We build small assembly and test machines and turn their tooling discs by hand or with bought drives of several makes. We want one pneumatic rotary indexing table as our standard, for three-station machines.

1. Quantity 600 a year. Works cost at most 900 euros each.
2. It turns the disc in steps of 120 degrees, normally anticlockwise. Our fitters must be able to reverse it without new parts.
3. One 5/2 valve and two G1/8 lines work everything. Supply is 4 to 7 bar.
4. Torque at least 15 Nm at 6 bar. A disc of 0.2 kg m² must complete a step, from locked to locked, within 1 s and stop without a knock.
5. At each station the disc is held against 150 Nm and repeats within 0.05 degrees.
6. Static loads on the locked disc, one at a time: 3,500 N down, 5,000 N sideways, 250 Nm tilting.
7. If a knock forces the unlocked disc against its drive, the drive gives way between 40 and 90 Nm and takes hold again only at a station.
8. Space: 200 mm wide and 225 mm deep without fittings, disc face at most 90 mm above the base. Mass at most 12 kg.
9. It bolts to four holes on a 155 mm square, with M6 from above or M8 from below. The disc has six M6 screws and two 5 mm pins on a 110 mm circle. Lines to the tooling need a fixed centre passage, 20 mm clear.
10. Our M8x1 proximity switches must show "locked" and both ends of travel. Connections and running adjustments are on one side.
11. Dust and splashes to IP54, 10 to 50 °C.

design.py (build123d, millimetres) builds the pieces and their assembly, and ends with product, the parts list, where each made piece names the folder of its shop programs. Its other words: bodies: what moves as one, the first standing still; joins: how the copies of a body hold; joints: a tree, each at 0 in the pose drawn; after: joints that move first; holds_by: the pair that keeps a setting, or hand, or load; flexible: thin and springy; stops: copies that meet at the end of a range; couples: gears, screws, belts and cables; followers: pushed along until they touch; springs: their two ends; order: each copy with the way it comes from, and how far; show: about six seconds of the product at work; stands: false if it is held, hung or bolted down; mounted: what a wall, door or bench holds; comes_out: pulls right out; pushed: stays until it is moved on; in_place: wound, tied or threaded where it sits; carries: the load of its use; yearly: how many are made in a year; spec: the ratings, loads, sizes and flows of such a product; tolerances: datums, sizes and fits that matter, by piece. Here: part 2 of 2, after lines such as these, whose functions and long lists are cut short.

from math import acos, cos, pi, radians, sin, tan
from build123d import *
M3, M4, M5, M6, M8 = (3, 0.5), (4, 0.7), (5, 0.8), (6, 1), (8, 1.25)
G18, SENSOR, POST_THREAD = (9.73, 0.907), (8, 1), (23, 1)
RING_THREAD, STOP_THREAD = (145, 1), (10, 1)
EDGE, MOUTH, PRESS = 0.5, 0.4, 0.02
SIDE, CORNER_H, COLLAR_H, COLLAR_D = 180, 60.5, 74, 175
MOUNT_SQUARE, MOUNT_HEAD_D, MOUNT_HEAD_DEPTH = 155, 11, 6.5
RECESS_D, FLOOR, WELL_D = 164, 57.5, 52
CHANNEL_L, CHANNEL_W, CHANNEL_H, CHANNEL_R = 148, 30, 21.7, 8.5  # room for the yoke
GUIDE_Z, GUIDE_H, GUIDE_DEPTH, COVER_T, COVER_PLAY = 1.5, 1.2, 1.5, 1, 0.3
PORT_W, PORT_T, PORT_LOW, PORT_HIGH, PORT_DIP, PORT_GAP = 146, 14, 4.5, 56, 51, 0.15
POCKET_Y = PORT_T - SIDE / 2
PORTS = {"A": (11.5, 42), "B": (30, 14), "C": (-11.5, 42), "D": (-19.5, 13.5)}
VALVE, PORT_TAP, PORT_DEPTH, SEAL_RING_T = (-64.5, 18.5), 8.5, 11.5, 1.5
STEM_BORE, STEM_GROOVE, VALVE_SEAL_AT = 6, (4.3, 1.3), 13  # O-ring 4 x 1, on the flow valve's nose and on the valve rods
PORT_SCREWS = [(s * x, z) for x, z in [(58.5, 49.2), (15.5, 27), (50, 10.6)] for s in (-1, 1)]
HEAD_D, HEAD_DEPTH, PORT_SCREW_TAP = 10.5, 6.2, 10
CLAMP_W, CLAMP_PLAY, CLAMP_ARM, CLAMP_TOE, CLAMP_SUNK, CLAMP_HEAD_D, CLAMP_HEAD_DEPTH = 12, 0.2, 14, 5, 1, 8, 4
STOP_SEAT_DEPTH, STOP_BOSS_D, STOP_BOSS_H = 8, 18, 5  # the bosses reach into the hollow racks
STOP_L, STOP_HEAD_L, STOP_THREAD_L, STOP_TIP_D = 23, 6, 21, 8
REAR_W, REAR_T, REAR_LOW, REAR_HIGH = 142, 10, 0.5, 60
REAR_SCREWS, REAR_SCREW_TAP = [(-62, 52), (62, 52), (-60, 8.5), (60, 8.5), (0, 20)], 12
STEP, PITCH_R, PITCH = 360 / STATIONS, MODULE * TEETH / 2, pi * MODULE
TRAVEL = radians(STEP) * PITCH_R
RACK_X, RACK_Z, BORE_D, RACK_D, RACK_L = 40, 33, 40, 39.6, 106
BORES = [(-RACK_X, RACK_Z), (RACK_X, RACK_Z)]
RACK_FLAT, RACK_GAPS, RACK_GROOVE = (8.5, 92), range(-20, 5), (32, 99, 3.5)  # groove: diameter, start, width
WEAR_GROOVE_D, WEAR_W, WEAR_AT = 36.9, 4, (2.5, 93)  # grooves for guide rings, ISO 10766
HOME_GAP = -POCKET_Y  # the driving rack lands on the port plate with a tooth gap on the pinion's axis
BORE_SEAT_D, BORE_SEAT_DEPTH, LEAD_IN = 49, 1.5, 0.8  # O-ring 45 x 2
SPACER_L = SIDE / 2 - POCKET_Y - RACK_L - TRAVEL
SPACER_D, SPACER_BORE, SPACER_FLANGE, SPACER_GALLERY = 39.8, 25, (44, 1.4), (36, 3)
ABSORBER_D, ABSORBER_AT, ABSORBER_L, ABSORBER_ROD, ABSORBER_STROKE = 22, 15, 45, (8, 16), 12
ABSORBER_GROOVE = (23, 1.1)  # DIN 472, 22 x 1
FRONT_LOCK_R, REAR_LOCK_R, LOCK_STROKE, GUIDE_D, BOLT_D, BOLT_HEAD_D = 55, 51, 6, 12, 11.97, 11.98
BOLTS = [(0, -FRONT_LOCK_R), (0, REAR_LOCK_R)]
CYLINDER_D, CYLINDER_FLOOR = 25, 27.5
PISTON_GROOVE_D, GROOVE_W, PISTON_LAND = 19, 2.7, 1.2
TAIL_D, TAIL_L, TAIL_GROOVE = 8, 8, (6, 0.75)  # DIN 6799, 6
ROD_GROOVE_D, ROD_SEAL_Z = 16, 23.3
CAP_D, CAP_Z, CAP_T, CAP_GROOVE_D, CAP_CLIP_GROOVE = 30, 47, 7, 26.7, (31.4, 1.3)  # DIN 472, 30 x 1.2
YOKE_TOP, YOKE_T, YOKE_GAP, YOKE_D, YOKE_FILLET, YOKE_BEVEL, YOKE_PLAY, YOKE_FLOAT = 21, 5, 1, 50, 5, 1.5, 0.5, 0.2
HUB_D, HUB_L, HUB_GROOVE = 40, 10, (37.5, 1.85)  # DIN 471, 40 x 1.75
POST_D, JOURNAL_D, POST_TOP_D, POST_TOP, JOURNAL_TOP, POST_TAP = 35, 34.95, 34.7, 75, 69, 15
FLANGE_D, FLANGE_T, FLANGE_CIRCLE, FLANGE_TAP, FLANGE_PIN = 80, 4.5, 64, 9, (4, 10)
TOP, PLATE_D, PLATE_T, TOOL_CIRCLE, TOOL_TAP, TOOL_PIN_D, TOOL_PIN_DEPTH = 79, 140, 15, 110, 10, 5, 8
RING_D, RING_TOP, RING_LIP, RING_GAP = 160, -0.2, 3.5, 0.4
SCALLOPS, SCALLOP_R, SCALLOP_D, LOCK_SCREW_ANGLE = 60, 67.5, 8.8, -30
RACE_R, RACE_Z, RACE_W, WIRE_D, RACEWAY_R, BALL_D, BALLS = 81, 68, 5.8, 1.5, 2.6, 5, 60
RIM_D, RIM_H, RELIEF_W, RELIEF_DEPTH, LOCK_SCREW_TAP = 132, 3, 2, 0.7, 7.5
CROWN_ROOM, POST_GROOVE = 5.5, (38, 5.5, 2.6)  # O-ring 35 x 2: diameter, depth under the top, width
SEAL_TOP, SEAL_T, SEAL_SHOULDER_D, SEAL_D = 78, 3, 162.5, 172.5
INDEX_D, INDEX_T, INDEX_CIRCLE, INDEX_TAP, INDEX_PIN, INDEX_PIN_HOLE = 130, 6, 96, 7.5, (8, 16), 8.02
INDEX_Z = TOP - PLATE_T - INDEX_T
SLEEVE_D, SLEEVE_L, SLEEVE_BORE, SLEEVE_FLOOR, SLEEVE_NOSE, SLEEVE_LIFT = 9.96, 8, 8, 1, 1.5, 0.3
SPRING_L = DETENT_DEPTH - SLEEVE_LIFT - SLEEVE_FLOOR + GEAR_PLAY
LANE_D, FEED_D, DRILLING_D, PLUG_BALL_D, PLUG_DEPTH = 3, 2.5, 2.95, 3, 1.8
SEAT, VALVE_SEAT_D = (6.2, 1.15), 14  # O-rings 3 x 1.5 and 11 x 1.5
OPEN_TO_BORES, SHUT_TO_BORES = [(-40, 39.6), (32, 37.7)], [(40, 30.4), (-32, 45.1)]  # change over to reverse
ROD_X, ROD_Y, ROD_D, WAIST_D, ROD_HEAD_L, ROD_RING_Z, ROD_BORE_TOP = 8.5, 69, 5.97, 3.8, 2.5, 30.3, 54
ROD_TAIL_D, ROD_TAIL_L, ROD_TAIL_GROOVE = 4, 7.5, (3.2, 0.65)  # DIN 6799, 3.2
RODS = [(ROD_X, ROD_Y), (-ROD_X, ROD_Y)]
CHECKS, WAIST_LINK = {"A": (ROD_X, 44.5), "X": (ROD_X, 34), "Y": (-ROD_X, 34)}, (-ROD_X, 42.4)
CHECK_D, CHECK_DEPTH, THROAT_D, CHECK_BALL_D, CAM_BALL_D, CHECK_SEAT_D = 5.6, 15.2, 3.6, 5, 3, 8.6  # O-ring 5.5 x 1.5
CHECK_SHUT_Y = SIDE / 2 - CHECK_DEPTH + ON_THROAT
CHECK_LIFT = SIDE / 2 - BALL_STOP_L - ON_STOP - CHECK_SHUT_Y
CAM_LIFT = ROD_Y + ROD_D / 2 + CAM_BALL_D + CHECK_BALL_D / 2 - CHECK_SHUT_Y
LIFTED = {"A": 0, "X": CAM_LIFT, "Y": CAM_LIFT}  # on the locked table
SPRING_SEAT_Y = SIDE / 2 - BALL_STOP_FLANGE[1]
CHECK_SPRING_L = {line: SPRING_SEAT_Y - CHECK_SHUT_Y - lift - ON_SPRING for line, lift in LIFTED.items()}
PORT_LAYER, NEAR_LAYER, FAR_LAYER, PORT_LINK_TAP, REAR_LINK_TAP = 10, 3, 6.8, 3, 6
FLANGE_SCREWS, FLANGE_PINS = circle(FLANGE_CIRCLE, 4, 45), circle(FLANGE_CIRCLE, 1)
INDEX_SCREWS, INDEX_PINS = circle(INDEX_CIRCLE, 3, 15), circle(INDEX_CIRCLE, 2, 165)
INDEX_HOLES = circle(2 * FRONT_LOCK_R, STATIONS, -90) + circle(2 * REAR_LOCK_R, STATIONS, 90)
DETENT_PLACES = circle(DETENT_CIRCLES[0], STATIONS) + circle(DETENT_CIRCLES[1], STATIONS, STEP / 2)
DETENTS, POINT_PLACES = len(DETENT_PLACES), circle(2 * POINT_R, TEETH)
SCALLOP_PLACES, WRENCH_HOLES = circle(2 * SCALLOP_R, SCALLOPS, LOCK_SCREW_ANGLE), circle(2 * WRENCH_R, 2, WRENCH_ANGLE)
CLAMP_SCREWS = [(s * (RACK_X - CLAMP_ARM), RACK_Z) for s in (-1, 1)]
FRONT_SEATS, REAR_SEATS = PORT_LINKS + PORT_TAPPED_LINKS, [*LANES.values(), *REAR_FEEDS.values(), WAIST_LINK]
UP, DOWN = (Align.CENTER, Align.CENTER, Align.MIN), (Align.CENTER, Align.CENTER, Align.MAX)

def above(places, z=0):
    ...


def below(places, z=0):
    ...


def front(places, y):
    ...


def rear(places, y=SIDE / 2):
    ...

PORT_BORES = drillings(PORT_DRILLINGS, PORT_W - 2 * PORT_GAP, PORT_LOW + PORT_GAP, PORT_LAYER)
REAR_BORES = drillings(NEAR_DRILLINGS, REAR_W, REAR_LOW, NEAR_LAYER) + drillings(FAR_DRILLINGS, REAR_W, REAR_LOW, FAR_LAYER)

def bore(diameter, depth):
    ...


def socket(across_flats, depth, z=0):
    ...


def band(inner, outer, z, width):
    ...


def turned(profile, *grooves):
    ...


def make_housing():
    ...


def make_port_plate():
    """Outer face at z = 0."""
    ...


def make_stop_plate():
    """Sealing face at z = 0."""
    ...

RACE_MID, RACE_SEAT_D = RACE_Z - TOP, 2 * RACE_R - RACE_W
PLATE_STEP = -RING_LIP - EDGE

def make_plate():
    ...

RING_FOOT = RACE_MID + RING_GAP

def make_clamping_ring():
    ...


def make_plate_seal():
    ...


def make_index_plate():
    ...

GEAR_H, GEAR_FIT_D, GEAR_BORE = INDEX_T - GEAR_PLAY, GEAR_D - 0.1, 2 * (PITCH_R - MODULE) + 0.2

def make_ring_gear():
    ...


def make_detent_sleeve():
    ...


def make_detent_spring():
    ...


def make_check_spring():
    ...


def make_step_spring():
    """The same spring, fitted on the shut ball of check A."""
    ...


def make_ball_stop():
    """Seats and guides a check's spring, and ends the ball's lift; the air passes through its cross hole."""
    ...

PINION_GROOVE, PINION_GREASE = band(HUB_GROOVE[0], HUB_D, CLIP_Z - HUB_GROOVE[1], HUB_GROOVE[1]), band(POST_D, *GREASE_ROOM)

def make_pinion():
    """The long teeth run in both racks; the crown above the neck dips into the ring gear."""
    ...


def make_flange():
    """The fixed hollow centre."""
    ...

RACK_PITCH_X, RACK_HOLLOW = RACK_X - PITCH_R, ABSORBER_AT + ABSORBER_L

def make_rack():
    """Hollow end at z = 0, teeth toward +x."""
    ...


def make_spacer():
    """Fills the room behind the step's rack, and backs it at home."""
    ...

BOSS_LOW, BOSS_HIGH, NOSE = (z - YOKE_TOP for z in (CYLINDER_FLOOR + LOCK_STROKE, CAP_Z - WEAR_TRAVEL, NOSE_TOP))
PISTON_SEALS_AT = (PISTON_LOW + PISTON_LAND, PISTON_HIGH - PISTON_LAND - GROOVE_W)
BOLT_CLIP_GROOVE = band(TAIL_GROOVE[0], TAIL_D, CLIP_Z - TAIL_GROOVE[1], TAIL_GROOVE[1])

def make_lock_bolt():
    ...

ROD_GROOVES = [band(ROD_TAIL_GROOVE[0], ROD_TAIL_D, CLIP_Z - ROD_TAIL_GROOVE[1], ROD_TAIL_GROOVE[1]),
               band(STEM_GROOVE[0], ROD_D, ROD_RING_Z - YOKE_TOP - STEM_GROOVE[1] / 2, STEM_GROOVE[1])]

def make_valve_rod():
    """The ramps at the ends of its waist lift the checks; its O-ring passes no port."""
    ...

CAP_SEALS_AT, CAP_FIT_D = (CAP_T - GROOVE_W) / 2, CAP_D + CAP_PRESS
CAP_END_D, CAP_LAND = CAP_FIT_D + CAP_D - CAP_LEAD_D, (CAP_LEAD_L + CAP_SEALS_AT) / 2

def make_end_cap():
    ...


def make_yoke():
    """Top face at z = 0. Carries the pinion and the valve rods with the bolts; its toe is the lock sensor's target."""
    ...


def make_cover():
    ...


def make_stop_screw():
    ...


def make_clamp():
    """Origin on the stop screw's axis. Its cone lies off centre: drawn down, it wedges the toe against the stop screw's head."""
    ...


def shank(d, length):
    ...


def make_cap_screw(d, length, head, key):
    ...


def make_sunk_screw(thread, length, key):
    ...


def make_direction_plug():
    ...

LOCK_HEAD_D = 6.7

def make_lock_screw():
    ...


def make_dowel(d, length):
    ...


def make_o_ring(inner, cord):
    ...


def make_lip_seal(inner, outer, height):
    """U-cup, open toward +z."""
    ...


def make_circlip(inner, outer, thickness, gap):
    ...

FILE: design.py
def make_race_wire(side):
    """The upper wire outside (side 1) or inside (-1) the balls, with its ground raceway; the balls' centres lie at z = 0."""
    corner, shift = (RACE_W - WIRE_D) / 2, (RACEWAY_R - BALL_D / 2) * cos(radians(45))
    with BuildPart() as wire:
        with BuildSketch(Plane.XZ):
            with Locations((RACE_R + side * corner, corner)):
                Circle(WIRE_D / 2)
            with Locations((RACE_R - side * shift, -shift)):
                Circle(RACEWAY_R, mode=Mode.SUBTRACT)
        revolve(axis=Axis.Z)
    return wire.part


def make_ball_cage():
    with BuildPart() as cage:
        add(turned(band(2 * RACE_R - 1, 2 * RACE_R + 1, -2.8, 5.6)))
        with PolarLocations(RACE_R, BALLS):
            Sphere(BALL_D / 2, rotation=(0, 90, 0))
    return cage.part


def make_ball(d):
    with BuildPart() as ball:
        Sphere(d / 2)
    return ball.part


def make_port_plug():
    with BuildPart() as plug:
        add(turned(shank(G18[0], 8) + [(G18[0], 0), (14, 0), (14, 2.6), (13.2, 3), (0, 3)]))
        socket(5, 5, 3)
    return plug.part


VALVE_L, VALVE_HEX_H, VALVE_H, NEEDLE_H, NEEDLE_THREAD = 16, 5, 6, 7.5, (6, 0.5)


def make_flow_valve():
    """Hollow bolt: side holes meet the cross drilling, and an O-ring round the nose parts them from the lane."""
    groove = band(STEM_GROOVE[0], STEM_BORE, -SEAL_RING_T - VALVE_SEAL_AT - STEM_GROOVE[1] / 2, STEM_GROOVE[1])
    with BuildPart() as valve:
        with BuildSketch():
            RegularPolygon(6, 6, major_radius=False, rotation=30)
        extrude(amount=VALVE_HEX_H)
        add(turned([(0, 0), (14, 0), (14, VALVE_HEX_H - 0.8), (11.6, VALVE_HEX_H), (0, VALVE_HEX_H)]), mode=Mode.INTERSECT)
        add(turned([(0, -VALVE_L), (5.8, -VALVE_L), (5.8, -8), (G18[0], -8), (G18[0], 0), (8, 0), (8, VALVE_H - EDGE), (7.4, VALVE_H), (0, VALVE_H)], groove))
        Hole(LANE_D / 2)
        with Locations((0, 0, VALVE_H)):
            bore(NEEDLE_THREAD[0], VALVE_H)
        with Locations(Plane.YZ * Pos(0, -PORT_LAYER - SEAL_RING_T)):
            Hole(FEED_D / 2)
    return valve.part


def make_valve_needle():
    with BuildPart() as needle:
        add(turned([(0, -11), (LANE_D, -8), (LANE_D, 0), (6, 0), (6, 5), (5.2, 5), (5.2, NEEDLE_H - 0.6), (4.4, NEEDLE_H), (0, NEEDLE_H)]))
        with Locations((0, 0, NEEDLE_H)):
            Box(6, 0.9, 1.3, align=DOWN, mode=Mode.SUBTRACT)
    return needle.part


VENT_H, VENT_LIFT, VENT_KNOB_D, VENT_L = 9, 3, 12, 15


def make_vent_valve():
    """Empties the step's line by hand: the air leaves by the side holes under the raised screw."""
    with BuildPart() as valve:
        with BuildSketch():
            RegularPolygon(7, 6, major_radius=False, rotation=30)
        extrude(amount=VENT_H)
        add(turned(shank(G18[0], 8) + [(G18[0], 1), (0, 1)]))
        Hole(LANE_D / 2)
        with Locations((0, 0, VENT_H)):
            bore(M6[0], VENT_H)
        with Locations(Plane.YZ * Pos(0, VENT_LIFT / 2)):
            Hole(FEED_D / 2)
    return valve.part


def make_vent_screw():
    return turned([(0, 0), (M6[0], 0), (M6[0], VENT_H + EDGE), (VENT_KNOB_D, VENT_H + EDGE), (VENT_KNOB_D, VENT_L), (0, VENT_L)])


def make_absorber():
    d, rod = ABSORBER_D - 0.1, ABSORBER_ROD[0] + 0.05
    return turned([(rod, 0), (d, 0), (d, ABSORBER_L), (0, ABSORBER_L), (0, 2 * ABSORBER_STROKE), (rod, 2 * ABSORBER_STROKE)])


def make_absorber_rod():
    return turned(band(0, ABSORBER_ROD[0], -ABSORBER_ROD[1], ABSORBER_ROD[1] + ABSORBER_STROKE))


LEFT_Y, SLEEVE_Z = POCKET_Y + TRAVEL, INDEX_Z + GEAR_H + SLEEVE_LIFT
CHECK_BALLS = [Pos(x, CHECK_SHUT_Y + LIFTED[line], z) for line, (x, z) in CHECKS.items()]

if __name__ == "__main__":
    port_face, stop_face = front([(0, 0)], -SIDE / 2)[0], front([(0, 0)], SIDE / 2)[0]
    left, right = rear(BORES[:1], LEFT_Y)[0], rear(BORES[1:], POCKET_Y)[0] * Rot(Z=180)
    rack, bolt, cap, cover, clamp = make_rack(), make_lock_bolt(), make_end_cap(), make_cover(), make_clamp()
    stop_screw, sleeve, spring = make_stop_screw(), make_detent_sleeve(), make_detent_spring()
    rack_seal, piston_seal = make_lip_seal(RACK_GROOVE[0], BORE_D, 3.2), make_lip_seal(PISTON_GROOVE_D, CYLINDER_D, 2.5)
    rod_seal, small_ring, ball = make_lip_seal(GUIDE_D, ROD_GROOVE_D, 2.5), make_o_ring(3, 1.5), make_ball(PLUG_BALL_D)
    port_screw, clamp_screw = make_cap_screw(6, 16, 10, 5), make_cap_screw(4, 8, 7, 3)
    rear_screw, m5_screw = make_sunk_screw(M6, 20, 4), make_sunk_screw(M5, 12, 3)
    outer_wire, inner_wire, races = make_race_wire(1), make_race_wire(-1), below([(0, 0)], RACE_Z) + above([(0, 0)], RACE_Z)
    wear_ring, stem_ring = make_circlip(WEAR_GROOVE_D, BORE_D - 0.06, WEAR_W - 0.1, 2), make_o_ring(4, 1)
    rod_seal_z = CAP_Z + CAP_SEALS_AT + GROOVE_W
    assembly = Compound(children=[
        Location() * make_housing(),  # Housing-1
        port_face * make_port_plate(),  # Port plate-1
        stop_face * make_stop_plate(),  # Stop plate-1
        Location() * make_flange(),  # Flange-1
        *[Rot(Z=a) * Pos(Z=GUIDE_Z) * cover for a in (0, 180)],  # Cover
        Pos(Z=TOP) * make_plate(),  # Plate-1
        Pos(Z=TOP) * make_clamping_ring(),  # Clamping ring-1
        Pos(Z=SEAL_TOP) * make_plate_seal(),  # Plate seal-1
        Pos(*SCALLOP_PLACES[0], TOP - (SCALLOP_D - LOCK_HEAD_D) / 2) * make_lock_screw(),  # Lock screw-1
        *[p * outer_wire for p in races],  # Outer race wire
        *[p * inner_wire for p in races],  # Inner race wire
        Pos(Z=RACE_Z) * make_ball_cage(),  # Ball cage-1
        Pos(Z=TOP - POST_GROOVE[1] - POST_GROOVE[2] / 2) * make_o_ring(35, 2),  # Post O-ring-1
        Pos(Z=INDEX_Z) * make_index_plate(),  # Index plate-1
        *[p * make_dowel(*INDEX_PIN) for p in above(INDEX_PINS, INDEX_Z)],  # Index dowel
        *[p * m5_screw for p in below(INDEX_SCREWS, INDEX_Z)],  # Index screw
        Pos(Z=INDEX_Z) * make_ring_gear(),  # Ring gear-1
        *[p * sleeve for p in above(DETENT_PLACES, SLEEVE_Z)],  # Detent sleeve
        *[p * spring for p in above(DETENT_PLACES, SLEEVE_Z + SLEEVE_FLOOR)],  # Detent spring
        Pos(Z=YOKE_TOP) * make_pinion(),  # Pinion-1
        Pos(Z=YOKE_TOP + PINION_GROOVE[0][1]) * make_circlip(HUB_GROOVE[0], 46.3, 1.75, 4),  # Pinion circlip-1
        Pos(Z=YOKE_TOP) * make_yoke(),  # Yoke-1
        *[p * make_valve_rod() for p in above(RODS, YOKE_TOP)],  # Valve rod
        *[p * stem_ring for p in above(RODS, ROD_RING_Z) + front([VALVE], VALVE_SEAL_AT - SIDE / 2)],  # Stem O-ring
        *[p * Rot(Z=90) * make_circlip(ROD_TAIL_GROOVE[0], 7, 0.6, 2.7) for p in above(RODS, YOKE_TOP + ROD_GROOVES[0][0][1])],  # Rod clip
        *[p * bolt for p in above(BOLTS, YOKE_TOP)],  # Lock bolt
        *[p * Rot(Z=a) * make_circlip(TAIL_GROOVE[0], 12, 0.7, 5.26) for p, a in zip(above(BOLTS, YOKE_TOP + BOLT_CLIP_GROOVE[0][1]), (-90, 90))],  # Bolt clip
        *[p * piston_seal for p in below(BOLTS, YOKE_TOP + PISTON_SEALS_AT[0] + GROOVE_W) + above(BOLTS, YOKE_TOP + PISTON_SEALS_AT[1])],  # Piston seal
        *[p * rod_seal for p in above(BOLTS, ROD_SEAL_Z) + below(BOLTS, rod_seal_z)],  # Rod seal
        *[p * cap for p in above(BOLTS, CAP_Z)],  # End cap
        *[p * make_o_ring(26, 2) for p in above(BOLTS, CAP_Z + CAP_T / 2)],  # Cap O-ring
        *[p * make_circlip(25.4, CAP_CLIP_GROOVE[0], 1.2, 5) for p in above(BOLTS, CAP_Z + CAP_T)],  # Cap circlip
        *[p * rack for p in (left, right)],  # Rack
        *[p * Pos(Z=RACK_GROOVE[1]) * rack_seal for p in (left, right)],  # Rack seal
        *[p * Pos(Z=z) * Rot(Z=90) * wear_ring for p in (left, right) for z in WEAR_AT],  # Guide ring
        left * Pos(Z=ABSORBER_AT) * make_absorber(),  # Shock absorber-1
        left * Pos(Z=ABSORBER_AT) * make_absorber_rod(),  # Absorber rod-1
        left * Pos(Z=ABSORBER_AT - 1) * make_circlip(18, ABSORBER_GROOVE[0], 1, 4),  # Absorber circlip-1
        rear(BORES)[0] * make_spacer(),  # Spacer-1
        *[p * make_o_ring(45, 2) for p in rear(BORES, SIDE / 2 - BORE_SEAT_DEPTH / 2)],  # Bore O-ring
        *[p * small_ring for p in front(FRONT_SEATS, POCKET_Y + SEAT[1] / 2) + rear(REAR_SEATS, SIDE / 2 - SEAT[1] / 2)],  # Passage O-ring
        *[p * make_o_ring(5.5, 1.5) for p in rear(CHECKS.values(), SIDE / 2 - SEAT[1] / 2)],  # Check O-ring
        *[p * Pos(Y=-(CHECK_BALL_D + CAM_BALL_D) / 2) * make_ball(CAM_BALL_D) for p in CHECK_BALLS],  # Cam ball
        *[p * make_ball(CHECK_BALL_D) for p in CHECK_BALLS],  # Check ball
        front([CHECKS["A"]], SPRING_SEAT_Y)[0] * make_step_spring(),  # Step spring-1
        *[p * make_check_spring() for p in front([CHECKS["X"], CHECKS["Y"]], SPRING_SEAT_Y)],  # Check spring
        *[p * make_ball_stop() for p in front(CHECKS.values(), SIDE / 2)],  # Ball stop
        front([VALVE], POCKET_Y + SEAT[1] / 2)[0] * make_o_ring(11, 1.5),  # Valve O-ring-1
        *[face * mouth.offset(-PLUG_DEPTH).location * ball for face, bores in [(port_face, PORT_BORES), (stop_face, REAR_BORES)] for mouth, _ in bores],  # Plug ball
        *[p * make_direction_plug() for p in front(SHUT_TO_BORES, SIDE / 2)],  # Direction plug
        *[p * rear_screw for p in rear(REAR_SCREWS, SIDE / 2 + REAR_T)],  # Stop plate screw
        *[p * port_screw for p in front(PORT_SCREWS, HEAD_DEPTH - SIDE / 2)],  # Port plate screw
        *[p * stop_screw for p in front(BORES, -SIDE / 2)],  # Stop screw
        *[p * Rot(Z=a) * clamp for p, a in zip(front(BORES, CLAMP_SUNK - SIDE / 2), (0, 180))],  # Clamp
        *[p * clamp_screw for p in front(CLAMP_SCREWS, CLAMP_SUNK + CLAMP_HEAD_DEPTH - SIDE / 2)],  # Clamp screw
        *[p * turned(band(10, 14, 0, SEAL_RING_T)) for p in front([PORTS["C"], PORTS["D"], VALVE], -SIDE / 2)],  # Sealing ring
        front([PORTS["D"]], -SIDE / 2 - SEAL_RING_T)[0] * make_port_plug(),  # Port plug-1
        front([PORTS["C"]], -SIDE / 2 - SEAL_RING_T)[0] * make_vent_valve(),  # Vent valve-1
        front([PORTS["C"]], -SIDE / 2 - SEAL_RING_T)[0] * make_vent_screw(),  # Vent screw-1
        front([VALVE], -SIDE / 2 - SEAL_RING_T)[0] * make_flow_valve(),  # Flow valve-1
        front([VALVE], -SIDE / 2 - SEAL_RING_T)[0] * make_valve_needle(),  # Valve needle-1
        above(FLANGE_PINS)[0] * make_dowel(*FLANGE_PIN),  # Flange dowel-1
        *[p * m5_screw for p in below(FLANGE_SCREWS)],  # Flange screw
    ])


def made(name, material, finish, **more):
    return {name: {"folder": name.lower().replace(" ", "_"), "material": material, "finish": finish, **more}}


def screw_thread(size, male, start, end, at=(0, 0)):
    return {"male": male, "d": size[0], "pitch": size[1], "from": [*at, start], "to": [*at, end]}


def copies(name, *numbers):
    """The copies with these numbers; one number n stands for 1 to n."""
    return [f"{name}-{n}" for n in (numbers if len(numbers) > 1 else range(1, numbers[0] + 1))]


def put(names, way, travel, **more):
    return {"put": [names] if isinstance(names, str) else names, "from": way, "travel": travel, **more}


def flow(start, end, open_at, shut_at):
    return {"of": "air", "bar": 6, "in": start, "out": end, "open": open_at, "shut": shut_at, "bore": 1.5}


IN_A, IN_B = ([PORTS[port][0], 3 - SIDE / 2, PORTS[port][1]] for port in "AB")
LEFT_ROOM, RIGHT_ROOM = ([x, SIDE / 2 - 5, z] for x, z in BORES)
ALUMINIUM, FREE_STEEL, CASE_STEEL = "aluminium 6061-T6", "free-cutting steel 11SMnPb30", "case-hardening steel 16MnCr5"
FROM_TOP, FROM_BELOW, FROM_FRONT, FROM_REAR = [0, 0, 1], [0, 0, -1], [0, -1, 0], [0, 1, 0]
NUMBERED_DETENTS = list(enumerate(DETENT_PLACES, 1))
NUMBERED_CHECKS, CHECK_SPRINGS = list(enumerate(CHECKS, 1)), {"A": "Step spring-1", "X": "Check spring-1", "Y": "Check spring-2"}
SEAL = {"material": "rubber PU", "finish": "black rubber"}
CLIP = {"material": "spring steel", "finish": "blackened steel", "flexible": True}
BEARING = {"bought": "wire-race ball bearing, pitch circle 162, wire 1.5 with ground raceways, balls 5", "finish": "steel"}
ABSORBER = {"bought": "hydraulic shock absorber 22 x 45, stroke 12, 15 J, spring return", "material": "steel C45"}
FLOW_VALVE = {"bought": "one-way flow control valve G1/8, hollow bolt, 10 bar", "material": "brass C360"}
VENT_VALVE = {"bought": "hand vent valve G1/8, captive knurled screw, 10 bar", "material": "brass C360"}

product = {
    "name": "Pneumatic rotary indexing table",
    "yearly": 600,
    "pieces": {
        **made("Housing", ALUMINIUM, "aluminium"),
        **made("Port plate", ALUMINIUM, "aluminium", threads=[screw_thread(STOP_THREAD, False, -STOP_SEAT_DEPTH, -PORT_T - STOP_BOSS_H, at) for at in BORES]),
        **made("Stop plate", ALUMINIUM, "aluminium"),
        **made("Flange", "steel C45", "zinc steel"),
        **made("Cover", "stainless steel 304", "stainless steel"),
        **made("Plate", "steel C45", "zinc steel", threads=[screw_thread(RING_THREAD, True, PLATE_STEP, RACE_MID + RELIEF_W)]),
        **made("Clamping ring", "steel C45", "zinc steel", threads=[screw_thread(RING_THREAD, False, RING_FOOT, -RING_LIP - RELIEF_W)]),
        **made("Plate seal", "rubber NBR", "black rubber"),
        **made("Index plate", CASE_STEEL, "steel"),
        **made("Ring gear", CASE_STEEL, "steel"),
        **made("Detent sleeve", "bearing steel 100Cr6", "steel"),
        **made("Detent spring", "spring steel", "steel"),
        **made("Pinion", CASE_STEEL, "steel"),
        **made("Check spring", "stainless steel 304", "stainless steel"),
        **made("Step spring", "stainless steel 304", "stainless steel"),
        **made("Ball stop", "brass C360", "brass"),
        **made("Valve rod", "bearing steel 100Cr6", "steel"),
        **made("Yoke", "alloy steel 42CrMo4", "steel"),
        **made("Lock bolt", CASE_STEEL, "steel"),
        **made("End cap", "bronze CuSn12", "bronze"),
        **made("Rack", "steel C45", "steel"),
        **made("Spacer", FREE_STEEL, "zinc steel"),
        **made("Stop screw", FREE_STEEL, "zinc steel", threads=[screw_thread(STOP_THREAD, True, -STOP_HEAD_L - RELIEF_W, -STOP_THREAD_L)]),
        **made("Clamp", "aluminium 7075-T6", "aluminium"),
        "Outer race wire": {**BEARING, "material": "spring steel", "flexible": True},
        "Inner race wire": {**BEARING, "material": "spring steel", "flexible": True},
        "Ball cage": {**BEARING, "material": "bearing steel 100Cr6"},
        "Shock absorber": {**ABSORBER, "finish": "blackened steel"},
        "Absorber rod": {**ABSORBER, "finish": "chrome"},
        "Flow valve": {**FLOW_VALVE, "finish": "nickel", "threads": [screw_thread(G18, True, 0, -8), screw_thread(NEEDLE_THREAD, False, 0, VALVE_H)]},
        "Valve needle": {**FLOW_VALVE, "finish": "brass", "threads": [screw_thread(NEEDLE_THREAD, True, 0, 5)]},
        "Vent valve": {**VENT_VALVE, "finish": "nickel", "threads": [screw_thread(G18, True, 0, -8), screw_thread(M6, False, VENT_LIFT, VENT_H)]},
        "Vent screw": {**VENT_VALVE, "finish": "brass", "threads": [screw_thread(M6, True, 0, VENT_H)]},
        "Port plug": {"bought": "screw plug DIN 908 G1/8", "material": FREE_STEEL, "finish": "zinc steel", "threads": [screw_thread(G18, True, 0, -8)]},
        "Direction plug": {"bought": "screw plug M3 with sealing ring", "material": "brass C360", "finish": "nickel", "threads": [screw_thread(M3, True, 0, -4)]},
        "Check ball": {"bought": "polyurethane ball 5, 95 Shore A", **SEAL},
        "Guide ring": {"bought": "split piston guide ring 40 x 36.9 x 4, ISO 10766", "material": "acetal (POM)", "finish": "black plastic", "flexible": True},
        "Sealing ring": {"bought": "sealing ring DIN 7603 10 x 14 x 1.5", "material": "aluminium 1050-H14", "finish": "aluminium"},
        "Lock screw": {"bought": "slotted countersunk screw M3x6, head 6.7", "material": "stainless steel 304", "finish": "stainless steel",
                       "threads": [screw_thread(M3, True, -1.85, -5.5)]},
        "Rack seal": {"bought": "piston lip seal 40 x 32 x 3.2", **SEAL},
        "Piston seal": {"bought": "piston lip seal 25 x 19 x 2.5", **SEAL},
        "Rod seal": {"bought": "rod lip seal 12 x 16 x 2.5", **SEAL},
        "Pinion circlip": {"bought": "circlip DIN 471 40 x 1.75", **CLIP},
        "Cap circlip": {"bought": "circlip DIN 472 30 x 1.2", **CLIP},
        "Absorber circlip": {"bought": "circlip DIN 472 22 x 1", **CLIP},
        # Index, flange and lock screws are set with medium thread lock
        **{name: {"bought": size, "finish": "zinc steel"} for name, size in {
            "Stop plate screw": "ISO10642 M6x20", "Port plate screw": "ISO4762 M6x16", "Clamp screw": "ISO4762 M4x8",
            "Index screw": "ISO10642 M5x12", "Flange screw": "ISO10642 M5x12"}.items()},
        **{name: {"bought": size} for name, size in {
            "Bolt clip": "DIN6799 6", "Rod clip": "DIN6799 3.2", "Stem O-ring": "ORING 4x1", "Cam ball": "BALL 3",
            "Post O-ring": "ORING 35x2", "Cap O-ring": "ORING 26x2", "Bore O-ring": "ORING 45x2",
            "Passage O-ring": "ORING 3x1.5", "Valve O-ring": "ORING 11x1.5", "Check O-ring": "ORING 5.5x1.5", "Plug ball": "BALL 3",
            "Index dowel": "ISO2338 8x16", "Flange dowel": "ISO2338 4x10"}.items()},
    },
    "bodies": {
        "frame": ["Housing-1"],
        "lift": [*copies("Lock bolt", 2), "Yoke-1", *copies("Bolt clip", 2), *copies("Piston seal", 4),
                 *copies("Valve rod", 2), *copies("Rod clip", 2), *copies("Stem O-ring", 2)],
        "pinion": ["Pinion-1", "Pinion circlip-1"],
        "left rack": ["Rack-1", "Rack seal-1", *copies("Guide ring", 1, 2), "Shock absorber-1", "Absorber circlip-1"],
        "right rack": ["Rack-2", "Rack seal-2", *copies("Guide ring", 3, 4)],
        "absorber rod": ["Absorber rod-1"],
        "left adjuster": ["Stop screw-1"],
        "right adjuster": ["Stop screw-2"],
        "needle": ["Valve needle-1"],
        "vent screw": ["Vent screw-1"],
        **{f"ball {line}": [f"Check ball-{n}", f"Cam ball-{n}"] for n, line in NUMBERED_CHECKS},
        "table": ["Plate-1", "Clamping ring-1", "Plate seal-1", "Lock screw-1", "Post O-ring-1", "Index plate-1",
                  *copies("Inner race wire", 2), *copies("Index dowel", 2), *copies("Index screw", 3), *copies("Detent spring", DETENTS)],
        "ring gear": ["Ring gear-1"],
        **{f"detent {n}": [f"Detent sleeve-{n}"] for n, _ in NUMBERED_DETENTS},
    },
    "joins": [*[[ball, "Port plate-1" if n < len(PORT_BORES) else "Stop plate-1", "press"] for n, ball in enumerate(copies("Plug ball", len(PORT_BORES + REAR_BORES)))],
              *[[cap, "Housing-1", "press"] for cap in copies("End cap", 2)],
              *[[dowel, "Plate-1", "press"] for dowel in copies("Index dowel", 2)], ["Flange dowel-1", "Housing-1", "press"]],
    "joints": [
        # Air at B holds the bolts up; without air, the seals' friction does
        {"name": "unlock", "type": "slide", "on": "frame", "moves": "lift", "at": [*BOLTS[0], CYLINDER_FLOOR], "axis": [0, 0, -1],
         "range": [0, LOCK_STROKE], "holds_by": ["Piston seal-1", "Housing-1"]},
        # Racks and spacer are those of three stations; they don't reach the half turn of a two-station table
        {"name": "pinion", "type": "hinge", "on": "lift", "moves": "pinion", "at": [0, 0, YOKE_TOP], "axis": [0, 0, 1], "range": [0, STEP]},
        {"name": "index", "type": "slide", "on": "frame", "moves": "left rack", "at": [-RACK_X, 0, RACK_Z], "axis": [0, -1, 0], "range": [0, TRAVEL]},
        {"name": "return", "type": "slide", "on": "frame", "moves": "right rack", "at": [RACK_X, 0, RACK_Z], "axis": [0, 1, 0], "range": [0, TRAVEL]},
        {"name": "cushion", "type": "slide", "on": "left rack", "moves": "absorber rod", "at": [-RACK_X, LEFT_Y + ABSORBER_AT, RACK_Z],
         "axis": [0, 1, 0], "range": [0, ABSORBER_STROKE]},
        # The clamp grips from three turns out to two turns in: 7 to 12 mm of cushioning. The right screw serves when the table is reversed
        *[{"name": f"adjust {side}", "type": "screw", "on": "frame", "moves": f"{side} adjuster", "at": [x, POCKET_Y, z], "axis": [0, 1, 0],
           "pitch": STOP_THREAD[1], "range": [(STOP_SEAT_DEPTH - STOP_THREAD_L) * 360, (STOP_SEAT_DEPTH - STOP_HEAD_L) * 360],
           "comes_out": True, "holds_by": [f"Clamp-{n}", f"Stop screw-{n}"]} for n, side, (x, z) in zip((1, 2), ("left", "right"), BORES)],
        {"name": "speed", "type": "screw", "on": "frame", "moves": "needle", "at": [VALVE[0], -SIDE / 2, VALVE[1]], "axis": [0, 1, 0],
         "pitch": NEEDLE_THREAD[1], "range": [-5 * 360, 0], "holds_by": ["Flow valve-1", "Valve needle-1"]},
        {"name": "vent", "type": "screw", "on": "frame", "moves": "vent screw", "at": [PORTS["C"][0], -SIDE / 2, PORTS["C"][1]], "axis": [0, 1, 0],
         "pitch": M6[1], "range": [-VENT_LIFT * 360, 0], "holds_by": ["Vent valve-1", "Vent screw-1"]},
        # The valve rods lift the balls against the air, and air from the waist lifts them as far as their stops
        *[{"name": f"check {line}", "type": "slide", "on": "frame", "moves": f"ball {line}", "at": [x, CHECK_SHUT_Y, z], "axis": [0, 1, 0],
           "range": [-LIFTED[line], CHECK_LIFT - LIFTED[line]]} for line, (x, z) in CHECKS.items()],
        {"name": "table", "type": "hinge", "on": "frame", "moves": "table", "at": [0, 0, RACE_Z], "axis": [0, 0, 1], "after": {"unlock": LOCK_STROKE}},
        # The clutch lets go at about 60 Nm, three times the drive's torque
        {"name": "overload", "type": "hinge", "on": "table", "moves": "ring gear", "at": [0, 0, INDEX_Z], "axis": [0, 0, 1],
         "holds_by": ["Detent sleeve-1", "Ring gear-1"]},
        *[{"name": f"detent {n}", "type": "slide", "on": "table", "moves": f"detent {n}", "at": [*at, SLEEVE_Z], "axis": [0, 0, 1],
           "range": [0, SLEEVE_NOSE - SLEEVE_LIFT]} for n, at in NUMBERED_DETENTS],
    ],
    "stops": [{"joint": "unlock", "at": 0, "between": ["Lock bolt-1", "Index plate-1"]},
              {"joint": "unlock", "at": LOCK_STROKE, "between": ["Lock bolt-1", "Housing-1"]},
              {"joint": "pinion", "at": 0, "between": ["Rack-2", "Port plate-1"]},
              {"joint": "pinion", "at": STEP, "between": ["Rack-1", "Port plate-1"]}],
    "couples": [{"follows": "index", "drive": "pinion", "ratio": TRAVEL / STEP, "between": ["Rack-1", "Pinion-1"]},
                {"follows": "return", "drive": "pinion", "ratio": TRAVEL / STEP, "between": ["Rack-2", "Pinion-1"]}],
    "followers": [{"joint": "cushion", "between": ["Absorber rod-1", "Stop screw-1"], "toward": -1},
                  {"joint": "table", "between": ["Ring gear-1", "Pinion-1"], "pushed": True},
                  *[{"joint": f"check {line}", "between": [f"Cam ball-{n}", rod], "toward": -1}
                    for (n, line), rod in zip(NUMBERED_CHECKS, copies("Valve rod", 1, 1, 2))],
                  *[{"joint": f"detent {n}", "between": [f"Detent sleeve-{n}", "Ring gear-1"], "toward": -1} for n, _ in NUMBERED_DETENTS]],
    "springs": [*[{"copy": CHECK_SPRINGS[line], "from": ["frame", [x, SPRING_SEAT_Y, z]],
                   "to": [f"ball {line}", [x, SPRING_SEAT_Y - CHECK_SPRING_L[line], z]]} for line, (x, z) in CHECKS.items()],
                *[{"copy": f"Detent spring-{n}", "from": ["table", [*at, SLEEVE_Z + SLEEVE_FLOOR + SPRING_L]],
                   "to": [f"detent {n}", [*at, SLEEVE_Z + SLEEVE_FLOOR]]} for n, at in NUMBERED_DETENTS]],
    "order": [
        {"put": ["Housing-1"]},
        put(copies("Rod seal", 2), FROM_TOP, 60),
        *[step for n in (1, 2) for step in (
            {"group": f"bolt {n}", "steps": [{"put": [f"Lock bolt-{n}"]}, put(f"Piston seal-{n}", FROM_BELOW, 30), put(f"Piston seal-{n + 2}", FROM_TOP, 30)]},
            put(f"@bolt {n}", FROM_TOP, 70),
            {"group": f"cap {n}", "steps": [{"put": [f"End cap-{n}"]}, put([f"Cap O-ring-{n}", f"Rod seal-{n + 2}"], FROM_TOP, 10)]},
            put(f"@cap {n}", FROM_TOP, 30))],
        put(copies("Cap circlip", 2), FROM_TOP, 25),
        {"group": "absorber", "steps": [{"put": ["Shock absorber-1", "Absorber rod-1"]}]},
        {"group": "left rack", "steps": [{"put": ["Rack-1"]}, put("Guide ring-1", FROM_FRONT, 8), put("Guide ring-2", FROM_REAR, 15), put("Rack seal-1", FROM_REAR, 12),
                                         put("@absorber", FROM_FRONT, 65), put("Absorber circlip-1", FROM_FRONT, 20)]},
        {"group": "right rack", "steps": [{"put": ["Rack-2"]}, put("Guide ring-3", FROM_FRONT, 8), put("Guide ring-4", FROM_REAR, 15), put("Rack seal-2", FROM_REAR, 12)]},
        put("@left rack", FROM_REAR, 120), put("@right rack", FROM_REAR, 170),
        *[step for n in (1, 2) for step in (
            {"group": f"rod {n}", "steps": [{"put": [f"Valve rod-{n}"]}, put(f"Stem O-ring-{n}", FROM_BELOW, 20)]}, put(f"@rod {n}", FROM_BELOW, 55))],
        put("Pinion-1", FROM_TOP, 70), put("Yoke-1", FROM_BELOW, 25), put("Pinion circlip-1", FROM_BELOW, 20),
        {"put": ["Bolt clip-1"], "path": [[0, 10, 0], [0, 0, -20]]}, {"put": ["Bolt clip-2"], "path": [[0, -10, 0], [0, 0, -20]]},
        {"put": copies("Rod clip", 2), "path": [[0, -6, 0], [0, 0, -20]]},
        {"put": ["Cover-1"], "path": [[0, -45, 0], [0, 0, -10]]}, {"put": ["Cover-2"], "path": [[0, 45, 0], [0, 0, -10]]},
        put("Flange dowel-1", FROM_BELOW, 15), put("Flange-1", FROM_BELOW, 80), put(copies("Flange screw", 4), FROM_BELOW, 15),
        put(copies("Cam ball", 3), FROM_REAR, 20), put(copies("Check ball", 3), FROM_REAR, 20), put(list(CHECK_SPRINGS.values()), FROM_REAR, 15),
        put(copies("Ball stop", 3), FROM_REAR, 15), put("Spacer-1", FROM_REAR, 15),
        put([*copies("Bore O-ring", 2), *copies("Check O-ring", 3), *copies("Passage O-ring", *range(7, 14))], FROM_REAR, 5),
        {"group": "stop plate", "steps": [
            {"put": ["Stop plate-1"]}, put(copies("Direction plug", 2), FROM_FRONT, 6),
            *[put(f"Plug ball-{n}", [m.z_dir.X, 0, m.z_dir.Y], 6) for n, (m, _) in enumerate(REAR_BORES, len(PORT_BORES) + 1)]]},
        put("@stop plate", FROM_REAR, 10), put(copies("Stop plate screw", 5), FROM_REAR, 25),
        put([*copies("Passage O-ring", 6), "Valve O-ring-1"], FROM_FRONT, 20),
        {"group": "port plate", "steps": [
            {"put": ["Port plate-1"]},
            *[put(f"Plug ball-{n}", [m.z_dir.X, 0, m.z_dir.Y], 6) for n, (m, _) in enumerate(PORT_BORES, 1)]]},
        put("@port plate", FROM_FRONT, 25), put(copies("Port plate screw", 6), FROM_FRONT, 25),
        put(copies("Clamp", 2), FROM_FRONT, 10), put(copies("Stop screw", 2), FROM_FRONT, 30), put(copies("Clamp screw", 2), FROM_FRONT, 15),
        put(copies("Sealing ring", 3), FROM_FRONT, 5), put("Port plug-1", FROM_FRONT, 12),
        {"group": "vent valve", "steps": [{"put": ["Vent valve-1", "Vent screw-1"]}]},
        put("@vent valve", FROM_FRONT, 12),
        {"group": "flow valve", "steps": [{"put": ["Flow valve-1", "Valve needle-1"]}, put("Stem O-ring-3", FROM_REAR, 5)]},
        put("@flow valve", FROM_FRONT, 20),
        {"group": "table", "steps": [
            {"put": ["Plate-1"]}, put("Post O-ring-1", FROM_TOP, 10), put("Inner race wire-1", FROM_TOP, 16),
            put(copies("Index dowel", 2), FROM_BELOW, 15), put(copies("Detent spring", DETENTS), FROM_BELOW, 20),
            put(copies("Detent sleeve", DETENTS), FROM_BELOW, 15), put("Ring gear-1", FROM_BELOW, 10),
            put("Index plate-1", FROM_BELOW, 10), put(copies("Index screw", 3), FROM_BELOW, 15)]},
        {"put": copies("Outer race wire", 2), "in_place": "opened"},
        put("@table", FROM_TOP, 25),
        {"put": ["Ball cage-1"], "in_place": "threaded"},
        put("Inner race wire-2", FROM_TOP, 12), put("Clamping ring-1", FROM_TOP, 15), put("Lock screw-1", FROM_TOP, 10),
        put("Plate seal-1", FROM_TOP, 10),
    ],
    "show": [move for n in (1, 2) for move in (
        {"move": {"unlock": LOCK_STROKE}, "seconds": 0.4}, {"move": {"pinion": STEP, "table": n * STEP}, "seconds": 1.4},
        {"move": {"unlock": 0}, "seconds": 0.4}, {"move": {"pinion": 0}, "seconds": 0.8})],
    "carries": [{"on": ["Plate-1"], "newtons": 4000}],

    "tolerances": {
        "Housing": {"general": "ISO 2768-fH", "datums": [[MOUNT_SQUARE / 2, 0, 0], [RACE_R + RACE_W / 2, 0, RACE_Z]],
                    "features": [*[{"at": [x, y, z], "size": size, "position": 0.025} for x, y in BOLTS for z, size in ((CHANNEL_H + 1, "H7"), (CAP_Z + 1, "H6"))],
                                 {"at": [RACE_R + RACE_W / 2, 0, RACE_Z], "size": "H7"},
                                 *[{"at": [0, y, RACK_Z + 5], "place": 0.03} for y in (POCKET_Y, SIDE / 2)],
                                 *[{"at": [RECESS_D / 2 + 1, 0, RACE_Z + side * RACE_W / 2], "place": 0.02} for side in (-1, 1)]]},
        "Plate": {"general": "ISO 2768-fH", "datums": [[TOOL_CIRCLE / 2 + 7, 0, -PLATE_T], [POST_D / 2, 0, -3]],
                  "features": [*[{"at": [x, y, 4 - PLATE_T], "size": "H7", "position": 0.02} for x, y in INDEX_PINS + DETENT_PLACES],
                               {"at": [RACE_SEAT_D / 2, 0, RACE_MID - 1], "size": "h7"}, {"at": [RING_D / 2 - 1, 0, RACE_MID - RACE_W / 2], "place": 0.02}]},
        "Clamping ring": {"general": "ISO 2768-fH", "datums": [[RING_D / 2 - 1, 0, RACE_MID + RACE_W / 2]],
                          "features": [{"at": [RACE_SEAT_D / 2, 0, RACE_MID + 1], "size": "h7"}]},
        "Index plate": {"general": "ISO 2768-fH", "datums": [[TOOL_CIRCLE / 2, 0, INDEX_T]],
                        "features": [{"at": [x, y, INDEX_T - 1], "size": "H6", "position": 0.01} for x, y in INDEX_PINS + INDEX_HOLES]},
        "Lock bolt": {"general": "ISO 2768-fH", "datums": [[BOLT_D / 2, 0, BOSS_LOW / 2]],
                      "features": [{"at": [BOLT_HEAD_D / 2, 0, BOSS_HIGH + 5], "size": "h5", "position": 0.01}]},
        "End cap": {"general": "ISO 2768-fH", "datums": [[CYLINDER_D / 2 + 1, 0, 0], [CAP_FIT_D / 2, 0, CAP_LAND]],
                    "features": [feature for z in (CAP_LAND, CAP_T - CAP_LAND) for feature in (
                        {"at": [CAP_FIT_D / 2, 0, z], "size": [0, 0.015]}, {"at": [GUIDE_D / 2, 0, z], "size": "H6", "position": 0.01})]},
        # The ring gear's seats and teeth are clocked within 0.05; with these, the crown meets its spaces within 0.15
        "Ring gear": {"general": "ISO 2768-fH", "datums": [[0, GEAR_FIT_D / 2 - 1, GEAR_H], [GEAR_FIT_D / 2, 0, GEAR_H - 1]],
                      "features": [{"at": [GEAR_FIT_D / 2, 0, GEAR_H - 1], "size": "h6"}]},
        "Rack": {"general": "ISO 2768-fH", "datums": [[RACK_PITCH_X, 0, HOME_GAP - PITCH / 4], [-RACK_D / 2, 0, RACK_L / 2]],
                 "features": [{"at": [-RACK_PITCH_X, 0, 0], "place": 0.03}, {"at": [0, 0, RACK_L], "place": 0.05}]},
        "Spacer": {"general": "ISO 2768-fH", "datums": [[SPACER_FLANGE[0] / 2 - 1, 0, 0]],
                   "features": [{"at": [SPACER_BORE / 2 + 2, 0, -SPACER_L], "place": 0.03}]}},
    "spec": {
        "size": [SIDE, None, TOP], "grams": 10000, "celsius": [5, 60],
        "ip": 54,  # bolted to its base, with switches in the three sensor holes
        "mates": [["Port plate-1", "G1/8 port", [PORTS[p][0], -SIDE / 2, PORTS[p][1]], FROM_FRONT] for p in PORTS]
        + [["Housing-1", f"holes {MOUNT_SQUARE}"], ["Plate-1", f"PCD {TOOL_CIRCLE}"]],
        "work": [{"drive": "index", "by": "fluid", "out": "pinion", "travel": STEP, "newtons": 18100, "rated": 754}],  # at 6 bar, before friction
        "loads": [{"on": "Plate-1", "newtons": 6000, "way": [1, 0, 0], "at": [0, 0, TOP]}, {"joint": "pinion", "newton_metres": 18.1},
                  {"joint": "table", "newton_metres": 200}, {"in": "Housing-1", "bar": 8},
                  {"on": "Plate-1", "newtons": 300000 / (TOOL_CIRCLE / 2), "way": [0, 0, -1], "at": [TOOL_CIRCLE / 2, 0, TOP]}],  # tilting, 300 Nm
        "flows": [flow(IN_A, LEFT_ROOM, {"unlock": LOCK_STROKE, "check A": CAM_LIFT, "check X": 0}, {"unlock": 0, "check A": 0}),
                  flow(LEFT_ROOM, IN_A, {"unlock": 0, "check A": CAM_LIFT, "check X": 0}, {"unlock": 2, "check A": CAM_LIFT, "check X": -CAM_LIFT}),
                  flow(IN_B, RIGHT_ROOM, {"unlock": 0, "check Y": 0}, {"unlock": 2, "check Y": -CAM_LIFT}),
                  flow(RIGHT_ROOM, IN_B, {"unlock": LOCK_STROKE, "check Y": 0}, {"unlock": LOCK_STROKE, "check Y": -CAM_LIFT})]},
    "stands": False,
    "mounted": ["Housing-1"],
}
